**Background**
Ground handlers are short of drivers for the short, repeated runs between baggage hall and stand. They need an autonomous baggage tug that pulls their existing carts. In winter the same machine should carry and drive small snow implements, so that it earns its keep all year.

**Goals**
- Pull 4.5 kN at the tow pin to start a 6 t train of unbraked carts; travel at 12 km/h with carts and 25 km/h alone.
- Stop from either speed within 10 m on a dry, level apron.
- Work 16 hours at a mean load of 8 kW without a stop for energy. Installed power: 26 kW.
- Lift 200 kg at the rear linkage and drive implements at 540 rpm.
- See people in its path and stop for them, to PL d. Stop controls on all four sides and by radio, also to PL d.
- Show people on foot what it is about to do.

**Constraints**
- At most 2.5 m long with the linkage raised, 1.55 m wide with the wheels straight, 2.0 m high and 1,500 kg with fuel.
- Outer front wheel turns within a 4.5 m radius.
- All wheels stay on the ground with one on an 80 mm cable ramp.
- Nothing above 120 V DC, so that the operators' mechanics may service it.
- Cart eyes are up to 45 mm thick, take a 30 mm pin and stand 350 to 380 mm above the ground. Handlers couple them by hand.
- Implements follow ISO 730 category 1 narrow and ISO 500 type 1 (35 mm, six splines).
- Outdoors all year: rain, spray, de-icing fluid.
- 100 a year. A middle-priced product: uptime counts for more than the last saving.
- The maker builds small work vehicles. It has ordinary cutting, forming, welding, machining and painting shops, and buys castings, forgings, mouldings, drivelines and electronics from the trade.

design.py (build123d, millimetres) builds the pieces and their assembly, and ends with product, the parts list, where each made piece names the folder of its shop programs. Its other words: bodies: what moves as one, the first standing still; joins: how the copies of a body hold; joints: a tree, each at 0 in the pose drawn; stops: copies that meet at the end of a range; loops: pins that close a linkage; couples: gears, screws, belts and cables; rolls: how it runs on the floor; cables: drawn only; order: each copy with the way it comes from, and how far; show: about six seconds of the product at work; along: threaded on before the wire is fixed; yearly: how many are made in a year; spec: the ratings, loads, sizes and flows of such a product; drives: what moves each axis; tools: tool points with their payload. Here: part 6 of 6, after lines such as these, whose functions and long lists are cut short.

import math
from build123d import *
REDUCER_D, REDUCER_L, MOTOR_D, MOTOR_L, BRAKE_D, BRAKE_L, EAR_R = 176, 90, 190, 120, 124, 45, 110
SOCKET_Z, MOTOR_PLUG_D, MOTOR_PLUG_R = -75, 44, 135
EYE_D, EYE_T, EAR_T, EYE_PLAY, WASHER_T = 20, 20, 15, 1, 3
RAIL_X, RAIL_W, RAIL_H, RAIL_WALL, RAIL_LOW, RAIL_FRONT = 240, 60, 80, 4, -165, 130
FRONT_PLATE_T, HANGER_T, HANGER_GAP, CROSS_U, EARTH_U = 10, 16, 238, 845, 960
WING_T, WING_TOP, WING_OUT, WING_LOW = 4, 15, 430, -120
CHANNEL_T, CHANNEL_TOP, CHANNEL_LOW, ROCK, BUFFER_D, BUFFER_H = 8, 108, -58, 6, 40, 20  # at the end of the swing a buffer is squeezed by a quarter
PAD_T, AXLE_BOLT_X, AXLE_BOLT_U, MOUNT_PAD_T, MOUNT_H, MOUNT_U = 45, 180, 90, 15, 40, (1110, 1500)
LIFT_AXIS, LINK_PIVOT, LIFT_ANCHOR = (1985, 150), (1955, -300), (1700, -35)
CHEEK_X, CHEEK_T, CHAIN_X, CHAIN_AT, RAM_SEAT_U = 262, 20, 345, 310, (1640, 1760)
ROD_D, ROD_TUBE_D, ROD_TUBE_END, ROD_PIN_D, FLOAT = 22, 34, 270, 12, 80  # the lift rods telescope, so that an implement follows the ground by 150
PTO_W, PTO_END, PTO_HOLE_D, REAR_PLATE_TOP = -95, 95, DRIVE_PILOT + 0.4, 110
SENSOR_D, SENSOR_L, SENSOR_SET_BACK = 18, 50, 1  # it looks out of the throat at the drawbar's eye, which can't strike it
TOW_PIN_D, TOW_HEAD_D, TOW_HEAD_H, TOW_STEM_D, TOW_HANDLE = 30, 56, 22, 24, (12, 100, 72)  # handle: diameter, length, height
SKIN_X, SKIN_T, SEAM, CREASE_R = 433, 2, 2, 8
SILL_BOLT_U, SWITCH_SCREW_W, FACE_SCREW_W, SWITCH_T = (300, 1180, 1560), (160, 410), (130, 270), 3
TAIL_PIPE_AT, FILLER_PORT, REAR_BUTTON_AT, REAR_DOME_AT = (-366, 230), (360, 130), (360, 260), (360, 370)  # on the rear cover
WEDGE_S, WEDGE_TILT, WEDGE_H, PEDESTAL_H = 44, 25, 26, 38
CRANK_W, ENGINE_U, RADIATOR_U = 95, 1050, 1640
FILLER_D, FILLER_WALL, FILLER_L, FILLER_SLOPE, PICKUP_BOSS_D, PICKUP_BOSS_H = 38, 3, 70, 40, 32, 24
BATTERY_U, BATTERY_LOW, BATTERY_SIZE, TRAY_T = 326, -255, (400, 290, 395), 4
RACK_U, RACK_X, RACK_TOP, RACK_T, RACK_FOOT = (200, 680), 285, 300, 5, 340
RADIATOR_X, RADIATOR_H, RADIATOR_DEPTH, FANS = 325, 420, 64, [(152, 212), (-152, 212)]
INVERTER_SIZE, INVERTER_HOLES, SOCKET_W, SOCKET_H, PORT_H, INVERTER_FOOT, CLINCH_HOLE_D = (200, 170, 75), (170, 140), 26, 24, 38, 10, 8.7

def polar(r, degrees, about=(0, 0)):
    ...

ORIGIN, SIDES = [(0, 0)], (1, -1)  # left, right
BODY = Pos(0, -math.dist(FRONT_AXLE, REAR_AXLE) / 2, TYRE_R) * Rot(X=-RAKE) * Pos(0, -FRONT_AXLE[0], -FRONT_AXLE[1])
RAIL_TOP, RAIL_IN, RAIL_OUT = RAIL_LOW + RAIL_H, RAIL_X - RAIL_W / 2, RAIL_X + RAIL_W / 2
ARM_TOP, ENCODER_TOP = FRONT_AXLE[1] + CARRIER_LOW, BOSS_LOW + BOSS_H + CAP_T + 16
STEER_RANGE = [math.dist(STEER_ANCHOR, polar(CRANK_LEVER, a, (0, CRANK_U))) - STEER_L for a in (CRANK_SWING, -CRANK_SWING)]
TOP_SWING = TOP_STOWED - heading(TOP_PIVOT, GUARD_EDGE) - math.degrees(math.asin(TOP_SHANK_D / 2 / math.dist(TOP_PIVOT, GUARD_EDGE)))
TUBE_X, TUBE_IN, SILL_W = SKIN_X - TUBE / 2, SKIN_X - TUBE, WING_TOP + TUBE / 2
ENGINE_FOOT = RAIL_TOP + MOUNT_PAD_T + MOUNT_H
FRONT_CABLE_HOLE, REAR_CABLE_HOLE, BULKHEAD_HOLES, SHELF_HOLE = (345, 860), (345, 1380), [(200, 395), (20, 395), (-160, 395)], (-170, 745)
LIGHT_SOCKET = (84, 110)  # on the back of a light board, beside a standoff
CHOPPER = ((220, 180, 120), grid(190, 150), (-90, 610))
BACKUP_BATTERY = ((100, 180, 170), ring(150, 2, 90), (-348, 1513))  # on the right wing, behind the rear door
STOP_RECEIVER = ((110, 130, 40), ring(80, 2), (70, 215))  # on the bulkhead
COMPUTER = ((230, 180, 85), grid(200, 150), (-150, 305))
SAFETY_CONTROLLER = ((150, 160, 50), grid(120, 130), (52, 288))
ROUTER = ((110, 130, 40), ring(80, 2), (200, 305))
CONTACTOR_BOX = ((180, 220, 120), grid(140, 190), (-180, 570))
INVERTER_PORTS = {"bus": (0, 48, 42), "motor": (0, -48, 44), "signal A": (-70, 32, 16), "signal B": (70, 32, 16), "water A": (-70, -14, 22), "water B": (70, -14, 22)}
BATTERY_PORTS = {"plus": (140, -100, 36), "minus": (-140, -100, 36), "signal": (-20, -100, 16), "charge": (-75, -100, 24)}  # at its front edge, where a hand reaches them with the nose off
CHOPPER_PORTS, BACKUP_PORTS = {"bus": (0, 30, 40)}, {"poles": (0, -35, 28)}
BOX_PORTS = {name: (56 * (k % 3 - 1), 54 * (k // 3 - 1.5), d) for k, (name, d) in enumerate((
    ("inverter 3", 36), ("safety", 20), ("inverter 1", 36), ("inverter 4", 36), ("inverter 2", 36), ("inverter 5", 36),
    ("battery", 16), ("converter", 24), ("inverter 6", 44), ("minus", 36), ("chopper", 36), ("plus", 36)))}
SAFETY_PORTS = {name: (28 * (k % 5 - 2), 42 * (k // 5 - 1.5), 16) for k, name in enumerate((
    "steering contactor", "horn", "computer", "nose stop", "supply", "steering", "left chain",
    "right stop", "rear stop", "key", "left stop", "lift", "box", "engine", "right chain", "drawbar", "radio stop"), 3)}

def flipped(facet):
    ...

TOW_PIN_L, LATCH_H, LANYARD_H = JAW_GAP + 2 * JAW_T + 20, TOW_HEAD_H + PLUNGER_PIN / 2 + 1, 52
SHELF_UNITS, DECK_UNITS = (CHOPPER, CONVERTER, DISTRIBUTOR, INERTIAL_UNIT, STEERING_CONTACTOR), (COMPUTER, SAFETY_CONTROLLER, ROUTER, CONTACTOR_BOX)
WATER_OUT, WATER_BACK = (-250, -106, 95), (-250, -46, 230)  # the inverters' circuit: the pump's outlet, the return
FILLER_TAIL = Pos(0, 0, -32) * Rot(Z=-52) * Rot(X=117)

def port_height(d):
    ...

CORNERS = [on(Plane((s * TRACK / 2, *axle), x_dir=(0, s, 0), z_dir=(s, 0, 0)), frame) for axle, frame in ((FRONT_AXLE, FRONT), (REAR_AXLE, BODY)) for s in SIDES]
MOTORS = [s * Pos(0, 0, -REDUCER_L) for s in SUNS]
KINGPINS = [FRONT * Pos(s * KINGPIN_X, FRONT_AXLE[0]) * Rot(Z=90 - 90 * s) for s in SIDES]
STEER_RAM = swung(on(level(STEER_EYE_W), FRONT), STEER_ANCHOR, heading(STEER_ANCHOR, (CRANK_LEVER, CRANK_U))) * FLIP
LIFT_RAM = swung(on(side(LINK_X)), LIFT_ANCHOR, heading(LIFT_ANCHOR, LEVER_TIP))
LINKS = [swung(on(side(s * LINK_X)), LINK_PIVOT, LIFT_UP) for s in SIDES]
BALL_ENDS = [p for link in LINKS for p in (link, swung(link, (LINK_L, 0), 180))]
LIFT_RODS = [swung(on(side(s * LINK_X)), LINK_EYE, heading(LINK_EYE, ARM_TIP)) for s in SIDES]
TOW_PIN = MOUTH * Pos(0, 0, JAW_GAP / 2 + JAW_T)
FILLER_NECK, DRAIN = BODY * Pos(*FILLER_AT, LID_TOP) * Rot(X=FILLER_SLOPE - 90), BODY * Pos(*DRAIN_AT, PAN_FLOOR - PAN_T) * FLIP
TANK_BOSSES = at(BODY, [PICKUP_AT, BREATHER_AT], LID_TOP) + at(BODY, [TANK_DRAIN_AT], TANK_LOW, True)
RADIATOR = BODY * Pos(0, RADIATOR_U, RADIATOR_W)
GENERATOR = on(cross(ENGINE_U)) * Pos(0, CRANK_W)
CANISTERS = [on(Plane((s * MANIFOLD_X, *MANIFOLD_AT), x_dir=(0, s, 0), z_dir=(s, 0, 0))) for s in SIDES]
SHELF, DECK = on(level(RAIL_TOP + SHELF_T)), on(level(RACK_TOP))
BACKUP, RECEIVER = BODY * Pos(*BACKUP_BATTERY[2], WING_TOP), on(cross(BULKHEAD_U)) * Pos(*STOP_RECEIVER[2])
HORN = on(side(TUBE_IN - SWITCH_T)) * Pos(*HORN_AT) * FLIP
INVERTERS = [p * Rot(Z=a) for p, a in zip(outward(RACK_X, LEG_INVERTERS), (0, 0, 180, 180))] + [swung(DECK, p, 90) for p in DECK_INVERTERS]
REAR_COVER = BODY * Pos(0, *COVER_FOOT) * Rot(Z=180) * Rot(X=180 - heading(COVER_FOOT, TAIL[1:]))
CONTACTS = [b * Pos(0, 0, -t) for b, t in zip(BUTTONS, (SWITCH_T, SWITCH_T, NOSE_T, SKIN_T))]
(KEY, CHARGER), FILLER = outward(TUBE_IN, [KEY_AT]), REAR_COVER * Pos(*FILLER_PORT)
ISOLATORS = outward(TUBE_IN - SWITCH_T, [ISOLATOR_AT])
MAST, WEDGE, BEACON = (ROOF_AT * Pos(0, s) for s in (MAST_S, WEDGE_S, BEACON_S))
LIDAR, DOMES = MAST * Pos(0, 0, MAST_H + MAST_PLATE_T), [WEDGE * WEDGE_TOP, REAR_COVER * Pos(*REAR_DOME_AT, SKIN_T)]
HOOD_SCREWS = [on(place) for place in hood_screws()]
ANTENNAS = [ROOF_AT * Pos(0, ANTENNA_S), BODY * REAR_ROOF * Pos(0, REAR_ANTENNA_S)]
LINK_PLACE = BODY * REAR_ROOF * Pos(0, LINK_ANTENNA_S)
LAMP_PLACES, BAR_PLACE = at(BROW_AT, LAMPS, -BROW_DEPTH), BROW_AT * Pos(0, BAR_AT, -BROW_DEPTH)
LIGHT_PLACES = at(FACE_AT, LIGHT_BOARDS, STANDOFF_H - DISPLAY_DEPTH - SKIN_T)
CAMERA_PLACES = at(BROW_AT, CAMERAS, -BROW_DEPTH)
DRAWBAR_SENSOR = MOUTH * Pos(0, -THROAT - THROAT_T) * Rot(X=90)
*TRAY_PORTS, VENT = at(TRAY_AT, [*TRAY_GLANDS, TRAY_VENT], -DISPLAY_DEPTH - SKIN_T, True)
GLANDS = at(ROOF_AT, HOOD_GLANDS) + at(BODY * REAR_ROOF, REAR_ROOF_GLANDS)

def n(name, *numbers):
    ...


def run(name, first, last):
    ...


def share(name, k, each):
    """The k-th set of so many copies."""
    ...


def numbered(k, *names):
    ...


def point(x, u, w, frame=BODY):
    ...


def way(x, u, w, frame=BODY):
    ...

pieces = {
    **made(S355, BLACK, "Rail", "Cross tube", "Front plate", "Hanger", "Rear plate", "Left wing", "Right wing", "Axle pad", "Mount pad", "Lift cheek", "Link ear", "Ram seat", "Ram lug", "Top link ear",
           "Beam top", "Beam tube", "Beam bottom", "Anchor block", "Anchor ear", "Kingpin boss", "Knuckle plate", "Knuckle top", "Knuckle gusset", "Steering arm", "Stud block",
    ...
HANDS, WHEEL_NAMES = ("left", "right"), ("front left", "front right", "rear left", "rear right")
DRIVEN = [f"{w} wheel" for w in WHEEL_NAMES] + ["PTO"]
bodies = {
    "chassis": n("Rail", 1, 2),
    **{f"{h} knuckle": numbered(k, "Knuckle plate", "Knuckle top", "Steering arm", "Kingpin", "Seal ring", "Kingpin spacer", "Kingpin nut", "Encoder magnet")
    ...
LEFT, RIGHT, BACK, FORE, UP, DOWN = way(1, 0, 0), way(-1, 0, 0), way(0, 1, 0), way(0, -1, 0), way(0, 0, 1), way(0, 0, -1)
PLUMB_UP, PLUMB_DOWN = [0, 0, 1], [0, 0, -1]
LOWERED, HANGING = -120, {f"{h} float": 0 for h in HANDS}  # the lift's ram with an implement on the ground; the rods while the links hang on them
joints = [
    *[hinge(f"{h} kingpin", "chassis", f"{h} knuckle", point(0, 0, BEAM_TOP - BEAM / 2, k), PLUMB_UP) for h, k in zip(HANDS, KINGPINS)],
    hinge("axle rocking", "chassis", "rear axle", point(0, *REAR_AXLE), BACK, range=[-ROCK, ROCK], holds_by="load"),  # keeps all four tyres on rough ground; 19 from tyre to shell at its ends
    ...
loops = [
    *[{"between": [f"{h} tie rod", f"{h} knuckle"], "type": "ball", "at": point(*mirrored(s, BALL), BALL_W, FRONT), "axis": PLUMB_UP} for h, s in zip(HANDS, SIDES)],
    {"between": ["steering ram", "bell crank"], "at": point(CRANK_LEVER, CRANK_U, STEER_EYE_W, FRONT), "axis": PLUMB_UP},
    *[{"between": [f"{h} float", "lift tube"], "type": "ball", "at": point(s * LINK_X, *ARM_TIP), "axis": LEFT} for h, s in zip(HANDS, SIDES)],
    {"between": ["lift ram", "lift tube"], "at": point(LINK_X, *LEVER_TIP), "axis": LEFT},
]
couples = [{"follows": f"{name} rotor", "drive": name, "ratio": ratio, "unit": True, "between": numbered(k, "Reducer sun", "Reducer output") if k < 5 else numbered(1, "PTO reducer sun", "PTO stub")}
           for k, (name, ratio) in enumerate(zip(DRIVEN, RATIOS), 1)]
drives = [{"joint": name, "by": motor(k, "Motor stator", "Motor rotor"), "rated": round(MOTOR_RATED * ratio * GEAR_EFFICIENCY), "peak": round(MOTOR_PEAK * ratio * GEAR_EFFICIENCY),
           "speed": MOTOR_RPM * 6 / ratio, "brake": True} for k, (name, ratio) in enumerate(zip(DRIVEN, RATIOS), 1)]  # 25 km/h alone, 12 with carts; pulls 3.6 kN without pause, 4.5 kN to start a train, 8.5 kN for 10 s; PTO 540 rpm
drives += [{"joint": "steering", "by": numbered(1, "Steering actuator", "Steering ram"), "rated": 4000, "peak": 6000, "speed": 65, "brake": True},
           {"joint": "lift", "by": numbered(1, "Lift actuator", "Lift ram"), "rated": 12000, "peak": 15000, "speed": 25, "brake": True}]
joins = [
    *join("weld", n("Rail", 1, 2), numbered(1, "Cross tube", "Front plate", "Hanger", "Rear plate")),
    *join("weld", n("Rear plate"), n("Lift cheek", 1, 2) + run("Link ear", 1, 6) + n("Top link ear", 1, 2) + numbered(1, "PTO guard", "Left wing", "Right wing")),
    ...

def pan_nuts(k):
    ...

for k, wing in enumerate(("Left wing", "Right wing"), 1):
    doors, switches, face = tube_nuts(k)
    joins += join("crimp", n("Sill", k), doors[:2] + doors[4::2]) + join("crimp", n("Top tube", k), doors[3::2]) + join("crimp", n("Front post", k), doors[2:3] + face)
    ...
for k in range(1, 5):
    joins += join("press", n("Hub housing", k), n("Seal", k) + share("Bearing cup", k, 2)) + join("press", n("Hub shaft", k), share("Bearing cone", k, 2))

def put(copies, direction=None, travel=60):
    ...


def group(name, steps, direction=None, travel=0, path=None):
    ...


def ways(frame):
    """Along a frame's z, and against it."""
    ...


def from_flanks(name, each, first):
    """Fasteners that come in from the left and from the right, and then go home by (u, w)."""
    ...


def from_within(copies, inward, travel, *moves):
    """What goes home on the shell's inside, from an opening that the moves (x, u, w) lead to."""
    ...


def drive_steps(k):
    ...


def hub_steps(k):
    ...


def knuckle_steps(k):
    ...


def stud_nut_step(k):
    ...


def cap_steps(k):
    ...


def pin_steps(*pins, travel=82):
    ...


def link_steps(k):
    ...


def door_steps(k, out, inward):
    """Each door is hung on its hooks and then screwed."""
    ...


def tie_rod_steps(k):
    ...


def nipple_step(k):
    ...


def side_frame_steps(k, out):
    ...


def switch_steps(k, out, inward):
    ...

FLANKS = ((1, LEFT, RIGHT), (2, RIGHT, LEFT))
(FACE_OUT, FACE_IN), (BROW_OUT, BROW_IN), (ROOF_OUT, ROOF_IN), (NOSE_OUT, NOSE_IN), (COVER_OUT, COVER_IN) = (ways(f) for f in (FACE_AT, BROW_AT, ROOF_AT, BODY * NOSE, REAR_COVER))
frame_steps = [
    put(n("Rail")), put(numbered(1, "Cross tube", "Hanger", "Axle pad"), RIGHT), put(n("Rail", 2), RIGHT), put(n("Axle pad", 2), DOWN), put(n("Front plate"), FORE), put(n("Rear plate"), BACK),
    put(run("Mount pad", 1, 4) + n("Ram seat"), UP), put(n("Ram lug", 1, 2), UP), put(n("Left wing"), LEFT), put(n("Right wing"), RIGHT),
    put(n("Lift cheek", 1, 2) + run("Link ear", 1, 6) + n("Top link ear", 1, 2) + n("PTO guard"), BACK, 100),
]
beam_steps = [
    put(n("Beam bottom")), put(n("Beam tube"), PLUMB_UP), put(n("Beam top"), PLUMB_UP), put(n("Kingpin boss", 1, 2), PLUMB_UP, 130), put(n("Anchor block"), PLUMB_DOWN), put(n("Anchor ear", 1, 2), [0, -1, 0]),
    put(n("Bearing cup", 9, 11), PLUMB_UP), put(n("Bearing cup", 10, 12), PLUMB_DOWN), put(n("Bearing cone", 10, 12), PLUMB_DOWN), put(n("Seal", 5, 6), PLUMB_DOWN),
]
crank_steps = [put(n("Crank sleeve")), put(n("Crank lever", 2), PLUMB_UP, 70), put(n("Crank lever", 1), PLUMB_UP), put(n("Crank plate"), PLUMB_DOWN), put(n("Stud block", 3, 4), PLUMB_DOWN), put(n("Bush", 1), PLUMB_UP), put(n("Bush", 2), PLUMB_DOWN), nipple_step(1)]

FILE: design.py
rear_axle_steps = [
    put(n("Axle channel")), put(n("Axle end", 1), LEFT), put(n("Axle end", 2), RIGHT), put(n("Rock sleeve"), BACK, 250), put(n("Bush", 3), BACK), put(n("Bush", 4), FORE), nipple_step(2),
    *[step for k in (3, 4) for step in (*group(f"drive {k}", drive_steps(k), path=[way(0, 0, -8, CORNERS[k - 1]), way(0, 0, -280)]), *hub_steps(k))],
]
lift_steps = [
    put(n("Lift sleeve")), *[put(n(name, k), out, 90) for name, out in (("Lift lever", LEFT), ("Lift arm", RIGHT)) for k in (2, 1)], put(n("Bush", 5), LEFT), put(n("Bush", 6), RIGHT), nipple_step(3),
]
jaw_steps = [
    put(n("Jaw floor")), put(n("Jaw throat"), PLUMB_UP), put(n("Jaw plate"), PLUMB_UP), put(n("Jaw back"), FORE), put(n("Jaw lip", 1, 2), [0, 1, 0]), put(n("Latch ear"), PLUMB_UP),
    *group("tow pin", [put(n("Tow pin")), put(n("Tow pin handle"), LEFT, 70)], PLUMB_UP, TOW_PIN_L + 5), {"put": numbered(1, "Plunger body", "Plunger pin"), "path": [[0, -27, 0], [0, 0, 60]]},
    {"put": numbered(1, "Drawbar sensor", "Sensor nut"), "path": [[0, -8, 0], [-180, 0, 0]]},
]
tank_steps = [
    put(n("Tank shell")), put(n("Tank baffle", 1, 2), UP, 310), put(n("Tank end", 1), FORE), put(n("Tank end", 2), BACK), put(n("Tank lid"), UP), put(n("Filler neck") + n("Pickup boss", 1, 2), UP),
    put(n("Pickup boss", 3), DOWN), put(n("Tank plug"), DOWN, 20), put(numbered(1, "Fuel pickup", "Tank breather"), UP, 340),
]
belly_steps = [
    put(n("Belly pan")), put(n("Tank mat") + share("Tank pad", 3, 4), UP, 330), put(n("Drain valve"), DOWN, 40), put(n("Drain nut"), UP, 40), *group("tank", tank_steps, UP, 330),
    *[step for k in (1, 2) for step in group(f"strap {k}", [put(n("Tank strap", k)), put(share("Tank pad", k, 4), BACK, 50)], UP, 330)],
    put(run("Strap bolt", 1, 4), DOWN, 30), put(run("Strap nut", 1, 4), UP, 30),
]
engine_steps = [
    put(n("Engine")), put(n("Generator"), FORE), put(run("Generator screw", 1, 8), FORE, 45), put(n("Silencer"), LEFT), put(n("Manifold screw", 1, 2), LEFT, 35),
    put(n("Air filter"), RIGHT), put(n("Manifold screw", 3, 4), RIGHT, 35),
]
shelf_steps = [put(n("Power shelf")), put(n("Shelf grommet"), UP, 20), put(numbered(1, "Brake chopper", "Converter", "Distributor", "Inertial unit", "Steering contactor"), UP), put(run("Shelf screw", 1, 12), DOWN, 25)]
rack_steps = [
    put(n("Rack")),
    *[step for k, out, inward in (*FLANKS, (3, UP, DOWN)) for step in (put(share("Clinch nut", k, 8), inward, 10), put(share("Inverter", k, 2), out), put(share("Inverter screw", k, 8), out, 100))],
    put(numbered(1, "Computer", "Safety controller", "Radio unit", "Contactor box"), UP), put(run("Deck screw", 1, 14), DOWN, 25),
]
nose_steps = [
    put(n("Nose")), put(n("Button bracket"), NOSE_IN), put(n("Nose bracket"), BACK, 150), put(n("Cheek", 1), LEFT), put(n("Cheek", 2), RIGHT), put(n("Stop button", 3), NOSE_OUT, 70), put(n("Contact block", 3), NOSE_IN, 30),
]
display_steps = [
    put(n("Display tray")), put(n("Tray end", 1), LEFT), put(n("Tray end", 2), RIGHT), put(n("Tray frame"), FACE_OUT), put(run("Standoff", 1, 8), FACE_IN, 30),
    put(n("Gland", 5, 6) + n("Tray vent"), FACE_IN, 20), put(run("Gland nut", 5, 7), FACE_OUT), put(n("Light board", 1, 2), FACE_OUT), put(run("Board screw", 1, 8), FACE_OUT, 40),
    put(n("Tray gasket"), FACE_OUT, 20), put(run("Tray spacer", 1, 12), FACE_OUT, 20),
]
face_steps = [
    put(n("Face plate")), put(n("Face bracket", 1, 2), FACE_IN), put(n("Brow tray"), BROW_IN), put(n("Brow stay"), BROW_IN),
    put(n("Clinch nut", 29, 30), FORE, 10), put(run("Tray stud", 1, 12), FACE_OUT, 20),
    *group("display", display_steps, FACE_IN, 40), put(run("Tray nut", 1, 12), FACE_IN, 60), put(n("Camera bar"), BROW_IN), put(n("Horn"), RIGHT, 30), put(n("Horn bolt"), LEFT, 25),
    *[put(numbered(k, "Camera", "Camera lens"), BROW_OUT, 90) for k in (1, 2)], put(run("Camera screw", 1, 4), BROW_IN, 30),
    *[put(unit_, BROW_OUT, 90) for unit_ in (numbered(1, "Lamp", "Lamp lens"), numbered(2, "Lamp", "Lamp lens"), numbered(1, "Light bar", "Light bar lens"))], put(run("Lamp screw", 1, 6), BROW_IN, 20),
    put(n("Window tape") + n("Trim tape", 1, 2), FACE_OUT), put(n("Visor tape"), BROW_OUT),
    put(n("Display window") + n("Face trim", 1, 2) + n("Grille", 1, 2), FACE_OUT), put(n("Visor"), BROW_OUT),
]
lidar_steps = [put(n("Mast plate")), put(numbered(1, "Lidar", "Lidar window"), ROOF_OUT), put(run("Lidar screw", 1, 3), ROOF_IN, 25)]
dome_steps = [put(n("Lidar wedge")), put(numbered(1, "Dome lidar", "Dome glass"), ways(DOMES[0])[0]), put(n("Dome screw", 1, 2), ways(DOMES[0])[1], 50)]
shell_steps = [
    *side_frame_steps(1, LEFT), put(n("Roof tube", 1, 2), RIGHT), *group("right side", side_frame_steps(2, RIGHT), RIGHT, 60),
    put(n("Radiator baffle"), FORE), put(n("Rear cover"), BACK, 250), put(n("Rear roof"), UP), put(n("Hood"), UP), put(n("Antenna pedestal", 1, 2), UP), put(n("Mast foot"), ROOF_IN, 20),
    {"put": n("Hood rib"), "path": [way(0, 0, -120), way(0, -220, 0)]}, put(n("Roof grommet", 2), FORE, 20),
    from_within(n("Fuel filler"), COVER_IN, 40, (100, 0, 0), (0, 0, -500)), put(n("Stop button", 4) + run("Filler screw", 1, 3), COVER_OUT, 30), put(numbered(2, "Dome lidar", "Dome glass"), COVER_OUT),
    from_within(n("Contact block", 4) + n("Rear dome screw", 1, 2), COVER_IN, 25, (300, 0, 0), (0, 0, -700)), put(n("Filler cap"), COVER_OUT, 25),
    put(n("Roof grommet"), ROOF_OUT, 20), *[step for k, (out, inward) in enumerate(map(ways, GLANDS), 1) for step in (put(n("Gland", k), out, 50), from_within(n("Gland nut", k), inward, 25, (0, -60, 0), (0, 0, -900)))],
    put(run("Mast post", 1, 4), ROOF_OUT), put(run("Roof screw", 1, 4), ROOF_IN, 25), *group("lidar", lidar_steps, ROOF_OUT, 60), put(run("Mast screw", 1, 4), ROOF_OUT, 30),
    *group("dome", dome_steps, ROOF_OUT, 60), put(n("Wedge screw", 1, 2), ROOF_OUT, 25), put(n("Wedge nut", 1, 2), ROOF_IN, 20),
    put(numbered(1, "Beacon", "Beacon lens"), ROOF_OUT), put(n("Beacon screw", 1, 2), ROOF_IN, 20),
    *[step for k, a in enumerate(ANTENNAS, 1) for step in (put(n("Antenna", k), ways(a)[0]), put(n("Antenna screw", k), ways(a)[1], 25))],
    put(n("Link antenna"), ways(LINK_PLACE)[0]), put(n("Link antenna nut"), ways(LINK_PLACE)[1], 25),
    *[step for k, (out, inward) in enumerate(map(ways, HOOD_SCREWS), 1) for step in (from_within(n("Harness saddle", k), inward, 1, (0, -30, -6), (-90 if k < 4 else 90, 0, 0), (0, 0, -900)), put(n("Hood screw", k), out, 20))],
    *[step for flank in FLANKS for step in switch_steps(*flank)],
    *group("face", face_steps, path=[way(0, 0, -12), way(0, -260, 0)]), *[put(share("Face screw", k, 2), inward, 20) for k, out, inward in FLANKS], put(n("Stay screw", 1, 2), BACK, 20),
]
order = [
    *frame_steps, put(run("Rail nut", 5, 13), UP, 20), put(n("Rail nut", 1, 2, 3, 4, 20, 21), DOWN, 20), *[put(pan_nuts(k), out, 20) for k, out, inward in FLANKS],
    put(run("Wing grommet", 1, 4) + n("Earth bolt", 1, 2), UP, 20),
    *group("front beam", beam_steps, PLUMB_DOWN, 300), put(run("Axle bolt", 1, 4), PLUMB_DOWN, 40),
    put(n("Pivot pin", 1), PLUMB_DOWN, 130), *cap_steps(1), *group("bell crank", crank_steps, PLUMB_DOWN, 200), put(n("Thrust cap"), PLUMB_DOWN), put(n("Pin bolt", 5), PLUMB_DOWN, 35),
    {"put": numbered(1, "Steering actuator", "Steering ram"), "path": [[60, 0, 0], [0, 0, -200]]}, *pin_steps("Eye pin-1", "Eye pin-2"),
    *[step for k in (1, 2) for step in (*group(f"tie rod {k}", tie_rod_steps(k), PLUMB_DOWN, 60), stud_nut_step(k + 2))],
    *[step for k in (1, 2) for step in (*group(f"knuckle {k}", knuckle_steps(k), PLUMB_DOWN, 350), stud_nut_step(k))],
    put(n("Kingpin spacer", 1, 2), PLUMB_UP, 90), put(n("Bearing cone", 9, 11), PLUMB_UP, 50), put(n("Kingpin nut", 1, 2), PLUMB_UP, 30), put(n("Encoder magnet", 1, 2), PLUMB_UP, 20), put(n("Kingpin cap", 1, 2), PLUMB_UP, 20),
    put(run("Kingpin cap screw", 1, 6) + n("Steering encoder", 1, 2), PLUMB_UP, 25),
    put(n("Buffer", 1, 2), DOWN, 25), *group("rear axle", rear_axle_steps, DOWN, 350), put(n("Pivot pin", 2), BACK, 290), *cap_steps(2),
    put(numbered(1, "Lift actuator", "Lift ram"), UP, 250), *pin_steps("Link pin-1"),
    *group("PTO drive", drive_steps(5), path=[way(0, -100, 0), way(0, 0, 350)]), put(run("PTO screw", 1, 6), BACK, 100), put(n("PTO cap"), BACK, 170),
    *group("lift tube", lift_steps, UP, 250), put(n("Lift pin"), LEFT, 580), *cap_steps(3), *cap_steps(4), *pin_steps("Link pin-2"),
    *[step for k in (1, 2) for step in group(f"lower link {k}", link_steps(k), BACK, 150)], *pin_steps("Link pin-3", "Link pin-5"),
    *[{"put": numbered(k, "Lift rod", "Lift rod slider", "Lift rod ball"), "path": [way(240, 0, 0, rod), way(0, 300, 0)]} for k, rod in enumerate(LIFT_RODS, 1)], *pin_steps("Link pin-4", "Link pin-6", "Eye pin-3", "Eye pin-4"),
    *group("tow jaw", jaw_steps, BACK, 100), put(run("Jaw washer", 1, 4), BACK, 20), put(run("Jaw bolt", 1, 4), BACK, 45),
    *group("belly", belly_steps, DOWN, 600), *[put(share("Pan bolt", k, 3), out, 25) for k, out, inward in FLANKS],
    *group("shelf", shelf_steps, UP, 150), put(run("Rail bolt", 5, 8), UP, 25),
    *group("bulkhead", [put(n("Bulkhead")), put(n("Stop receiver"), FORE), put(n("Receiver screw", 1, 2), BACK, 20)], UP, 150), put(run("Bulkhead bolt", 1, 3), UP, 25), put(run("Bulkhead grommet", 1, 3), FORE, 20),
    put(run("Engine mount", 1, 4), UP, 30), *group("power unit", engine_steps, UP, 300), put(run("Engine bolt", 1, 4), UP, 35),
    *group("apron", [put(n("Radiator apron")), put(n("Bulkhead grommet", 4, 5), FORE, 20)], UP, 150), put(n("Radiator"), UP), put(run("Radiator bolt", 1, 4), DOWN, 30), *group("rack", rack_steps, UP, 200), *from_flanks("Rack bolt", 2, (0, -30)), *from_flanks("Rack nut", 2, (0, 15)),
    *group("shell", shell_steps, UP, 700), put(run("Sill bolt", 1, 6), DOWN), *from_flanks("Sill nut", 3, (0, 25)),
    *[step for k, (s, i) in enumerate(zip(SIDES, ISOLATORS), 1) for step in (
        {"put": share("Flange shim", k, 2), "path": [way(0, -85, 0), way(s * 400, 0, 0)]}, from_within(share("Flange screw", k, 2), ways(i)[1], 20, (0, -75, 0), (s * 400, 0, 0)))],
    *group("battery", [put(n("Battery tray")), put(n("Battery"), UP, 200), put(run("Battery bolt", 1, 4), DOWN, 30)], path=[way(0, 0, -390), way(0, -600, 0)]), put(run("Rail bolt", 1, 4), DOWN, 25),
    {"put": n("Backup battery"), "path": [way(0, 0, 50), way(-300, 0, 0)]}, from_within(n("Backup screw", 1, 2), UP, 190, (-300, 0, 0)),
    *group("nose", nose_steps, FORE, 620), *from_flanks("Nose bolt", 2, (330, 0)),
    put(n("Stop screw"), RIGHT, 65), put(n("Top link") + n("Top link ball", 1, 2), BACK, 80), *pin_steps("Top pin-1", travel=90), put(numbered(1, "Latch body", "Latch bolt"), LEFT, 50),
    *[step for flank in FLANKS for step in door_steps(*flank)],
    *[step for k, (out, inward) in enumerate(map(ways, CORNERS), 1) for step in (
        *group(f"wheel {k}", [put(numbered(k, "Rim", "Tyre")), put(n("Wheel disc", k), out, 120), put(share("Rim bolt", k, 8), out, 35)], out, 150), put(share("Wheel bolt", k, 6), out, 35))],
]

# ---- Cables and hoses
def lead(frame, x=0, y=0, z=0):
    """A point of a frame, in chassis sizes."""
    return tuple((BODY.inverse() * frame * Pos(x, y, z)).position)


def sockets(place, size):
    """Gives points on a unit's socket block: on its top, or on its -y or +y side."""
    w, length, h = size
    return lambda x, y=0: lead(place, x, y * SOCKET_W / 2 - length / 4, h + (SOCKET_H / 2 if y else SOCKET_H))


def plugs(place, size, ports):
    """Gives the point where a cable leaves a unit's round plug: straight up, or sideways in the direction to which an angled plug is turned."""
    def end(name, angle=None):
        x, y, d = ports[name]
        return lead(place, x, y, size[2] + port_height(d)) if angle is None else lead(place, *polar(d / 2, angle, (x, y)), size[2] + port_height(d) / 2)
    return end


def motor_plug(k, angle=None):
    """The same for a motor; 0 is along its axis, toward the reducer."""
    if angle is None:
        return lead(MOTORS[k - 1], 0, MOTOR_D / 2 + 18, SOCKET_Z)
    z, x = polar(MOTOR_PLUG_D / 2, angle, (SOCKET_Z, 0))
    return lead(MOTORS[k - 1], x, MOTOR_PLUG_R, z)


def cable(d, finish, *corners, free=None):
    """Laid from corner to corner and bent on 3.3 diameters. free: the body, point and direction in which a last span ends that hangs free."""
    corners = [Vector(c) for c in corners]
    runs = [(b - a).normalized() for a, b in zip(corners, corners[1:])]
    stops = [("chassis", corners[0], runs[0])]
    for corner, before, after in zip(corners[1:], runs, runs[1:]):
        back = 3.3 * d * math.tan(math.radians(before.get_angle(after)) / 2)
        stops += [("chassis", corner - before * back, before), ("chassis", corner + after * back, after)]
    stops += [("chassis", corners[-1], runs[-1])] + [free] * bool(free)
    return {"d": d, "finish": finish, "through": [[body, point(*p), way(*v)] for body, p, v in stops]}


ORANGE, SHEATH, EARTH, HOSE = "#e8601c plastic", "black plastic", "#7fa82a plastic", "black rubber"
battery = plugs(BODY * Pos(0, BATTERY_U, BATTERY_LOW), BATTERY_SIZE, BATTERY_PORTS)
chopper = plugs(SHELF * Pos(*CHOPPER[2]), CHOPPER[0], CHOPPER_PORTS)
converter, distributor, inertial, cut_out = (sockets(SHELF * Pos(*spot), size) for size, screws, spot in SHELF_UNITS[1:])
backup, receiver = plugs(BACKUP, BACKUP_BATTERY[0], BACKUP_PORTS), sockets(RECEIVER, STOP_RECEIVER[0])
computer, radio = (sockets(DECK * Pos(*spot), size) for size, screws, spot in (COMPUTER, ROUTER))
safety, box = (plugs(DECK * Pos(*spot), size, ports) for (size, screws, spot), ports in ((SAFETY_CONTROLLER, SAFETY_PORTS), (CONTACTOR_BOX, BOX_PORTS)))
KNUCKLE_LOOP = [(*FRONT_CABLE_HOLE, -10), (310, 975, -180), (310, 965, -250)]  # a front motor's cable is last tied under its grommet, and hangs from there in a loop that follows the steering
inverter = {k: plugs(place, INVERTER_SIZE, INVERTER_PORTS) for k, place in enumerate(INVERTERS, 1)}

# Rails
#   96 V bus, not earthed: battery (60 Ah, 360 A peak, its own 400 A fuse) and generator (250 A, through Inverter-6, which also cranks the
#     engine with it). Each battery pole goes through its own isolator to the contactor box, which feeds the inverters (100 A fuses, 300 A
#     for Inverter-6), the converter (25 A) and the brake chopper (200 A). The chopper burns what a full or cold battery can't take, so
#     that the motors always brake. Straps bond engine and rack to the frame, cable screens the motors.
#     A flat battery is charged from outside, at 25 A, through the socket under the right flap. That cable goes to the battery's own charging
#     port, whose relay closes only on the charger's pilot: the socket is dead otherwise, and the tug can't drive off with the plug in.
#   24 V power, 83 A: from the converter, dead once the contactors are open. Lift actuator 21 A, fans 15 A, pump 3 A, backup battery 35 A.
#   24 V control, 32 A: from the backup battery, behind the distributor's master relay, which the key switches and a low voltage drops.
#     Steering actuator 17 A, through the steering contactor; safety controller with coils, stop receiver and horn 6 A; computer with sensors
#     and lights 8 A; radio 0.5 A. The charging socket's 24 V poles lie ahead of the relay, on a 20 A fuse.
# Loads
#   Wheel motors 1 to 4 and the PTO motor: Inverters 1 to 5, 75 A rated and 180 A for 10 s. One hybrid cable each, with 3 x 16 mm2, four
#     encoder pairs, and a pair for the brake, whose 1.7 A at 24 V the inverter makes from the bus. A dead tug is towed on the hand releases.
#   CAN lines of the safety controller: 1, the computer. 2, the two inverter chains, which end at the kingpin encoders. 3, the drivers of
#     the steering and lift actuators. 4, engine governor, and the box with its insulation monitor and the battery's management board,
#     whose limits govern the generator and the regeneration.
#   Cameras, lidars and radio: the computer's Ethernet ports, with 24 V. Lamps and beacon: its switched outputs. Inertial unit: its first
#     CAN line. Light boards: its second, and a fused outlet each. Link antenna: four leads to the radio, one to the stop receiver.
#   Four stop buttons and the stop receiver: two closed contacts each, on pulse-tested inputs of their own; the receiver also opens when it
#     loses its transmitter. A stop brakes with the motors, and steers, for 2 s at most; then separate safe outputs drop the inverters' two
#     enables, both contactors, the steering contactor and the engine's stop valve, and the spring brakes close.
#   Horn: an output of the safety controller, which sounds it before each start.
#   Drawbar sensor: two safe inputs. With an eye in the jaw, or the sensor lost, the safety controller holds the wheels' encoders to the
#     towing speed, and stops the tug above it.
#   Start, and reset by the key: minus contactor, precharge relay, and the plus contactor at 95% of the battery's voltage. A mirror contact
#     that shows a welded contactor bars it.
#   Cooling: the pump drives 12 l/min through the six inverters; 1.5 kW leaves by the low-temperature core at 20 K over the air.
# Cables are tied to the frame every 250 and on both sides of each grommet; ties, edge trim, lugs, chain links and hose clips aren't drawn
cables = [
    # 96 V: bus
    cable(16, ORANGE, battery("plus", 90), (150, 490, 160), (315, 805, 90), (370, 960, 245), lead(ISOLATORS[0], 22, -32, -28)),  # 70 mm2, through an isolator in each pole
    cable(16, ORANGE, lead(ISOLATORS[0], -22, 0, -55), (320, 915, 405), (195, 795, 415), box("plus", 30)),
    cable(16, ORANGE, battery("minus", 90), (-150, 490, 160), (-315, 805, 90), (-370, 960, 245), lead(ISOLATORS[1], 22, 32, -28)),
    cable(16, ORANGE, lead(ISOLATORS[1], -22, 0, -55), (-310, 915, 405), (-145, 800, 415), box("minus", 60)),
    cable(18, ORANGE, box("inverter 1", 330), (-80, 465, 440), (380, 355, 295), inverter[1]("bus", 60)),  # 2 x 16 mm2
    cable(18, ORANGE, box("inverter 2"), (-170, 545, 530), (370, 630, 365), inverter[2]("bus", 60)),
    cable(18, ORANGE, box("inverter 3", 210), (-345, 430, 435), inverter[3]("bus", 120)),
    cable(18, ORANGE, box("inverter 4", 210), (-345, 470, 430), (-380, 470, 285), inverter[4]("bus", 30)),
    cable(18, ORANGE, box("inverter 5"), (-115, 535, 530), (-25, 485, 495), (-5, 490, 395), inverter[5]("bus", 210)),
    cable(25, ORANGE, box("inverter 6", 0), (-65, 600, 435), (55, 610, 395), inverter[6]("bus", 60)),  # 2 x 50 mm2
    cable(20, ORANGE, box("chopper", 60), (-130, 735, 435), (-90, 640, 90), chopper("bus")),  # 2 x 25 mm2
    cable(10, ORANGE, box("converter", 60), (-155, 640, 435), (-140, 695, 435), (-40, 695, 295), (70, 545, 15), converter(-50)),  # 2 x 6 mm2
    cable(10, ORANGE, battery("charge", 90), (-75, 480, 155), (-175, 720, 220), (-190, 770, 380), (-175, 830, 395), (-290, 855, 410), lead(CHARGER, 0, -5, -SWITCH_T - 42)),  # 2 x 4 mm2 and pilot
    # 96 V: machines
    cable(28, ORANGE, inverter[6]("motor", 60), (60, 660, 420), (0, 950, 350), lead(GENERATOR, 0, 185, 95)),  # 3 x 50 mm2
    cable(20, ORANGE, inverter[5]("motor", 60), (-85, 620, 400), (10, 810, 395), (-215, 1220, 150), (-165, 1460, -45), (-80, 1590, -55), (-85, 1730, 35), motor_plug(5, 90)),
    cable(20, ORANGE, inverter[1]("motor", 330), (380, 385, 100), (345, 850, 45), *KNUCKLE_LOOP, free=("left knuckle", motor_plug(1), (0, -1, 0))),
    cable(20, ORANGE, inverter[3]("motor", 210), (-380, 385, 100), (-350, 850, 45), *flipped(KNUCKLE_LOOP), free=("right knuckle", motor_plug(2), (0, -1, 0))),
    cable(20, ORANGE, inverter[2]("motor", 330), (380, 625, 100), (345, 1380, 45), (345, 1380, -90), free=("rear axle", motor_plug(3, -90), (0, 1, 0))),  # hangs in a slack bow across the axle's travel
    cable(20, ORANGE, inverter[4]("motor", 210), (-380, 625, 100), (-345, 1380, 45), (-345, 1380, -90), free=("rear axle", motor_plug(4, 90), (0, 1, 0))),
    # 24 V
    cable(10, SHEATH, converter(50), (170, 545, 75), distributor(50, -1)),  # 2 x 6 mm2
    cable(10, SHEATH, converter(50, 1), (170, 575, -10), (280, 790, 30), (135, 1585, -55), (120, 1635, -40), free=("lift actuator", lead(LIFT_RAM, 68, 64, -27), (1, 0, 0))),  # lift
    cable(8, SHEATH, converter(25, 1), (145, 575, -10), (275, 730, 40), lead(RADIATOR, 250, -32, 25)),  # fans
    cable(6, SHEATH, converter(-25), (95, 545, 20), (-10, 625, 60), (-280, 800, 30), (-280, 1400, 170), (-250, 1560, 175), lead(RADIATOR, WATER_OUT[0], -80, WATER_OUT[2] + 25)),  # pump
    cable(10, SHEATH, backup("poles", 270), (-348, 1420, 200), (-330, 900, 130), (-290, 790, 60), (-200, 715, 110), (20, 682, 140), (95, 682, 140), distributor(-25)),  # 2 x 6 mm2
    cable(8, SHEATH, distributor(-50, 1), (70, 727, 81), (10, 727, 81), cut_out(20)),  # steering, 2 x 4 mm2
    cable(8, SHEATH, cut_out(-20), (-20, 717, 40), (-170, 745, 30), (-165, 740, -85), (-115, 795, -170), (-120, 880, -175), (-110, 890, -200), free=("steering actuator", lead(STEER_RAM, 48, 92), (1, 0, 0))),
    cable(7, SHEATH, distributor(-50, -1), (70, 635, 80), (70, 375, 365), (65, 285, 360), safety("supply", 60)),
    cable(7, SHEATH, distributor(-25, -1), (95, 640, 80), (20, 485, 195), (-75, 400, 395), computer(72, 1)),
    cable(6, SHEATH, distributor(25, -1), (145, 645, 80), (170, 370, 350), radio(-30, 1)),
    cable(8, SHEATH, distributor(-50), (70, 685, 125), (-140, 790, 375), (-270, 855, 383), lead(CHARGER, 0, 6, -SWITCH_T - 42)),
    cable(6, SHEATH, distributor(50), (170, 685, 130), (200, 795, 375), (290, 855, 385), lead(KEY, 0, -7, -SWITCH_T - 42)),  # master relay
    # Safety controller
    cable(6, SHEATH, safety("key"), (50, 305, 390), (125, 610, 430), (250, 855, 395), lead(KEY, 0, 7, -SWITCH_T - 42)),  # reset
    cable(6, SHEATH, safety("left stop"), (80, 300, 390), (120, 565, 465), (195, 800, 385), (330, 905, 245), lead(CONTACTS[0], z=-42)),
    cable(6, SHEATH, safety("right stop", 120), (-15, 325, 360), (-75, 635, 465), (-170, 815, 385), (-330, 905, 245), lead(CONTACTS[1], z=-42)),
    cable(6, SHEATH, safety("nose stop", 270), (25, 180, 360), (0, 140, -85), lead(CONTACTS[2], z=-42)),
    cable(6, SHEATH, safety("rear stop", 150), (0, 320, 360), (-35, 365, 395), (-80, 565, 400), (-80, 675, 395), (-160, 840, 375), (-365, 1670, 390), (-360, 1750, 340), lead(CONTACTS[3], z=-42)),
    cable(6, SHEATH, safety("radio stop", 90), (118, 410, 355), (100, 560, 480), (105, 680, 465), (130, 722, 390), (90, 702, 193), receiver(30)),  # 24 V and two safe channels
    cable(6, SHEATH, safety("horn", 300), (160, 150, 360), (360, 170, 260), lead(HORN, 75, 0, 11), lead(HORN, 32, 0, 11)),
    cable(6, SHEATH, safety("steering contactor"), (80, 225, 420), (70, 410, 410), (35, 440, 250), (-25, 705, 150), (-10, 727, 60), cut_out(0)),  # coils and mirror contacts
    cable(5, SHEATH, safety("drawbar", 90), (80, 420, 360), (85, 450, 250), (-290, 720, 80), (-310, 800, 40), (-355, 1355, 25), (-360, 1365, -20), (-305, 1880, -40), (-305, 1930, -60), (-305, 1930, -215),
          (-165, 1930, -215), (-165, 1975, -360), lead(DRAWBAR_SENSOR, -60, 0, SENSOR_L + 15), lead(DRAWBAR_SENSOR, -7, 0, SENSOR_L + 15)),
    cable(8, SHEATH, safety("box"), (-5, 350, 420), box("safety", 330)),  # coils, mirror contacts and CAN
    cable(6, SHEATH, box("battery", 300), (-210, 550, 430), (-190, 450, 430), (-40, 415, 200), (-20, 300, 150), battery("signal", 90)),  # CAN
    cable(8, SHEATH, safety("engine", 90), (25, 370, 360), (45, 660, 465), (0, 805, 410), (-155, 1070, 220), (-160, 1135, 185), (-160, ENGINE_U + 195, 190)),  # stop valve and CAN
    cable(5, SHEATH, lead(TANK_BOSSES[0], 0, -12, PICKUP_BOSS_H + 9), (40, 1525, -85), (-150, 1535, -70), (-150, 1440, -70), (-152, 1440, 160), (-160, ENGINE_U + 345, 160)),  # fuel level, read by the governor
    cable(6, SHEATH, safety("steering"), (80, 265, 410), (-5, 370, 375), (-235, 690, 0), (-100, 815, -175), (-115, 855, -195), (-110, 860, -210), free=("steering actuator", lead(STEER_RAM, 70, 92), (1, 0, 0))),
    cable(6, SHEATH, safety("lift", 60), (125, 335, 360), (205, 635, 460), (145, 1595, -45), (135, 1635, -20), free=("lift actuator", lead(LIFT_RAM, 48, 64, -27), (1, 0, 0))),
    cable(6, SHEATH, safety("left chain", 330), (190, 215, 360), (370, 225, 260), inverter[1]("signal A", 120)),
    cable(6, SHEATH, inverter[1]("signal B", 60), (370, 415, 260), (370, 455, 280), inverter[2]("signal A", 120)),
    cable(5, SHEATH, inverter[2]("signal B", 330), (355, 810, 95), (360, 855, 10), (460, 665, -125), lead(KINGPINS[0], z=ENCODER_TOP)),
    cable(6, SHEATH, safety("right chain", 90), (55, 435, 370), inverter[6]("signal A", 120)),
    cable(6, SHEATH, inverter[6]("signal B", 90), (5, 615, 385), inverter[5]("signal B", 240)),
    cable(6, SHEATH, inverter[5]("signal A", 150), (-60, 445, 385), (-370, 390, 280), inverter[3]("signal A", 90)),

    cable(6, SHEATH, inverter[3]("signal B", 210), (-370, 300, 190), inverter[4]("signal B", 0)),
    cable(5, SHEATH, inverter[4]("signal A", 180), (-370, 685, 215), (-385, 815, 85), (-360, 855, 10), (-460, 665, -125), lead(KINGPINS[1], z=ENCODER_TOP)),
    cable(6, SHEATH, computer(72), (-75, 260, 435), (-5, 260, 415), safety("computer")),
    # Sensors and lights
    cable(5, SHEATH, computer(-72, 1), (-220, 400, 395), (-190, 450, 285), (-90, 750, 75), inertial(0)),
    cable(6, SHEATH, computer(72, -1), (-75, 220, 395), (170, 270, 385), radio(-30)),
    cable(6, SHEATH, computer(36, -1), (-115, 225, 395), (195, 105, 490), lead(CAMERA_PLACES[0])),
    cable(6, SHEATH, computer(-36, -1), (-185, 220, 400), (-195, 105, 490), lead(CAMERA_PLACES[1])),
    cable(6, SHEATH, computer(-72), (-220, 260, 430), lead(GLANDS[0], z=-40), lead(LIDAR)),
    cable(5, SHEATH, computer(36, 1), (-115, 295, 400), (-100, 285, 435), lead(GLANDS[1], z=-40), lead(GLANDS[1], z=50), lead(DOMES[0], 0, 32.5, 11)),
    cable(5, SHEATH, computer(0, 1), (-150, 310, 400), (-150, 650, 480), (-220, 1090, 170), (-320, 1440, 240), (-370, 1640, 380), (-370, 1690, 400), (-360, 1755, 455), lead(DOMES[1])),
    cable(5, SHEATH, radio(0, 1), (200, 360, 355), lead(GLANDS[2], z=-40), lead(GLANDS[2], z=PEDESTAL_H)),
    cable(5, SHEATH, radio(30, 1), (230, 335, 355), (195, 625, 445), (175, 805, 400), lead(GLANDS[3], z=-40), lead(GLANDS[3], z=PEDESTAL_H)),
    cable(8, SHEATH, radio(30), (230, 272, 420), (215, 625, 470), (228, 780, 400), (218, 825, 390), lead(LINK_PLACE, 3, 0, -70), lead(LINK_PLACE, 3, 0, 0)),  # four thin coaxial leads
    cable(5, SHEATH, receiver(-30), (40, 700, 183), (200, 740, 330), (220, 780, 385), (220, 830, 385), lead(LINK_PLACE, -4.5, 0, -90), lead(LINK_PLACE, -4.5, 0, 0)),
    cable(5, SHEATH, computer(36), (-115, 260, 425), (140, 75, 610), lead(LAMP_PLACES[0])),
    cable(5, SHEATH, computer(0), (-150, 260, 420), (-145, 75, 610), lead(LAMP_PLACES[1])),
    cable(5, SHEATH, computer(-36), (-185, 260, 435), (0, 75, 590), lead(BAR_PLACE)),
    cable(6, SHEATH, computer(0, -1), (-150, 215, 395), (20, 190, 375), lead(TRAY_PORTS[0], z=60), lead(LIGHT_PLACES[0], *LIGHT_SOCKET, -7)),
    cable(6, SHEATH, computer(-72, -1), (-220, 215, 395), lead(TRAY_PORTS[1], z=60), lead(LIGHT_PLACES[1], *LIGHT_SOCKET, -7)),
    cable(5, SHEATH, computer(-36, 1), (-185, 315, 400), (0, 525, 670), lead(BEACON, z=4)),
    # Earth straps, 16 mm2: engine and rack
    cable(7, EARTH, (RAIL_X, EARTH_U, RAIL_TOP + 5), (240, 960, -60), (195, 1060, -25), (195, MOUNT_U[0] - 28, ENGINE_FOOT + 6)),
    cable(7, EARTH, (-RAIL_X, EARTH_U, RAIL_TOP + 5), (-240, 960, -30), (-290, 725, 70), (-RACK_X - 30, RACK_U[1] - 10, WING_TOP + RACK_T)),
    # Coolant: the inverters in series, then the engine
    cable(16, HOSE, lead(RADIATOR, *WATER_OUT), (-230, 1250, 155), (5, 830, 405), (45, 775, 415), (145, 665, 390), inverter[6]("water B", 60)),
    cable(16, HOSE, inverter[6]("water A", 240), (255, 460, 390), (375, 445, 250), inverter[2]("water A", 120)),
    cable(16, HOSE, inverter[2]("water B", 180), (375, 555, 175), (375, 465, 130), inverter[1]("water B", 330)),
    cable(16, HOSE, inverter[1]("water A", 180), (370, 175, 170), (-370, 175, 170), inverter[3]("water B", 0)),
    cable(16, HOSE, inverter[3]("water A", 210), (-375, 440, 145), inverter[4]("water B", 330)),
    cable(16, HOSE, inverter[4]("water A", 150), (-370, 690, 205), (-120, 730, 335), (-15, 685, 390), inverter[5]("water B", 30)),
    cable(16, HOSE, inverter[5]("water A", 30), (0, 520, 390), (-45, 635, 475), (-140, 790, 400), (-205, 1295, 230), lead(RADIATOR, *WATER_BACK)),
    cable(32, HOSE, (-70, ENGINE_U + 470, 375), lead(RADIATOR, -70, -RADIATOR_DEPTH / 2, RADIATOR_H - 20)),
    cable(32, HOSE, (100, ENGINE_U + 480, 40), lead(RADIATOR, 100, -RADIATOR_DEPTH / 2, 23)),
    # Fuel, oil and exhaust
    cable(12, HOSE, lead(TANK_BOSSES[0], z=PICKUP_BOSS_H + 18), (40, 1560, -10), (-170, 1550, 15), (-175, 1450, 125), (-170, ENGINE_U + 345, 125)),  # feed and return
    cable(46, HOSE, lead(FILLER_NECK, z=FILLER_L), (-175, 1740, 35), lead(FILLER * FILLER_TAIL, z=FILLER_L)),
    cable(8, HOSE, lead(TANK_BOSSES[1], 0, 12, PICKUP_BOSS_H + 9), (125, 1650, -65), (-360, 1785, 210), lead(FILLER, 0, 0, -55)),  # breather
    cable(14, HOSE, (-60, ENGINE_U + 80, -85), (-75, 1005, -100), (-210, 1005, -255), (-235, 1070, -380), lead(DRAIN, z=-34)),  # the sump is drained from underneath
    cable(38, "stainless steel", lead(CANISTERS[0], 150, 0, 80), (275, 1480, 300), (365, 1640, 295), lead(REAR_COVER, *TAIL_PIPE_AT, 25)),  # lagged flexible tail pipe
    # Check chains of the lower links; lanyards of the tow pin and the flaps
    *[cable(8, "zinc steel", (s * CHAIN_X, *LINK_PIVOT), (s * (CHAIN_X - 8), *LINK_PIVOT), free=(f"{h} lower link", lead(link, CHAIN_AT, 0, s * EYE_T / 2), (-s, 0, 0))) for h, s, link in zip(HANDS, SIDES, LINKS)],
    cable(3, "zinc steel", lead(TOW_PIN, 70, -70), lead(TOW_PIN, 70, -70, 30), lead(TOW_PIN, 165, -50, 30), lead(TOW_PIN, 165, 0, 10), free=("tow pin", lead(TOW_PIN, TOW_STEM_D / 2, 0, LANYARD_H), (-1, 0, 0))),
    *[cable(2, "zinc steel", (s * TUBE_IN, 800, 340), (s * TUBE_X, 800, 340), (s * TUBE_X, 790, 220), (s * TUBE_X, 815, 220), (s * TUBE_X, 815, 380), (s * SKIN_X, 815, 380)) for s in SIDES],
]


product = {
    "name": "Driverless hybrid baggage tug",
    "yearly": 100,
    "pieces": pieces,
    "bodies": bodies,
    "joins": joins,
    "joints": joints,
    "loops": loops,
    "couples": couples,
    "drives": drives,
    "stops": [{"joint": "axle rocking", "at": -s * ROCK, "between": ["Axle channel-1", f"Buffer-{k}"]} for k, s in enumerate(SIDES, 1)]
    + [{"joint": f"{h} float", "at": end, "between": numbered(k, "Lift rod slider", "Lift rod")} for k, h in enumerate(HANDS, 1) for end in (-FLOAT, 0)]
    + [{"joint": "top link.turn", "at": 0, "between": ["Top link-1", "Stop screw-1"]}, {"joint": "top link.turn", "at": round(-TOP_SWING, 1), "between": ["Top link-1", "PTO guard-1"]},
       {"joint": "tow pin", "at": 0, "between": ["Tow pin-1", "Jaw plate-1"]}],
    "rolls": {"along": [0, -1, 0], "wheels": [[name, f"Tyre-{k}"] for k, name in enumerate(DRIVEN[:4], 1)]},
    "tools": [{"on": f"Ball end-{k}", "at": point(0, 0, 0, BALL_ENDS[k - 1]), "payload_kg": 100} for k in (2, 4)],
    "cables": cables,
    "order": order,
    "show": [
        {"light": True, "seconds": 0.3},
        {"move": {"roll": 700}, "seconds": 1.4},
        {"move": {"roll": 1000, "steering": round(STEER_RANGE[1])}, "seconds": 1.1},
        {"move": {"roll": 1400, "steering": round(STEER_RANGE[0])}, "seconds": 1.4},
        {"move": {"steering": 0, "lift": LOWERED, **HANGING, "PTO cap": PTO_END}, "seconds": 1.2},
        {"move": {"lift": 0, **HANGING, "PTO": 720}, "seconds": 1.2},
    ],
    "spec": {
        "size": [2200, 1400, 1770], "grams": 1300000, "volts": 96, "watts": 26000,
        "loads": [{"on": "Tow pin-1", "newtons": 4500, "way": [0, 1, 0]}],
    },
}
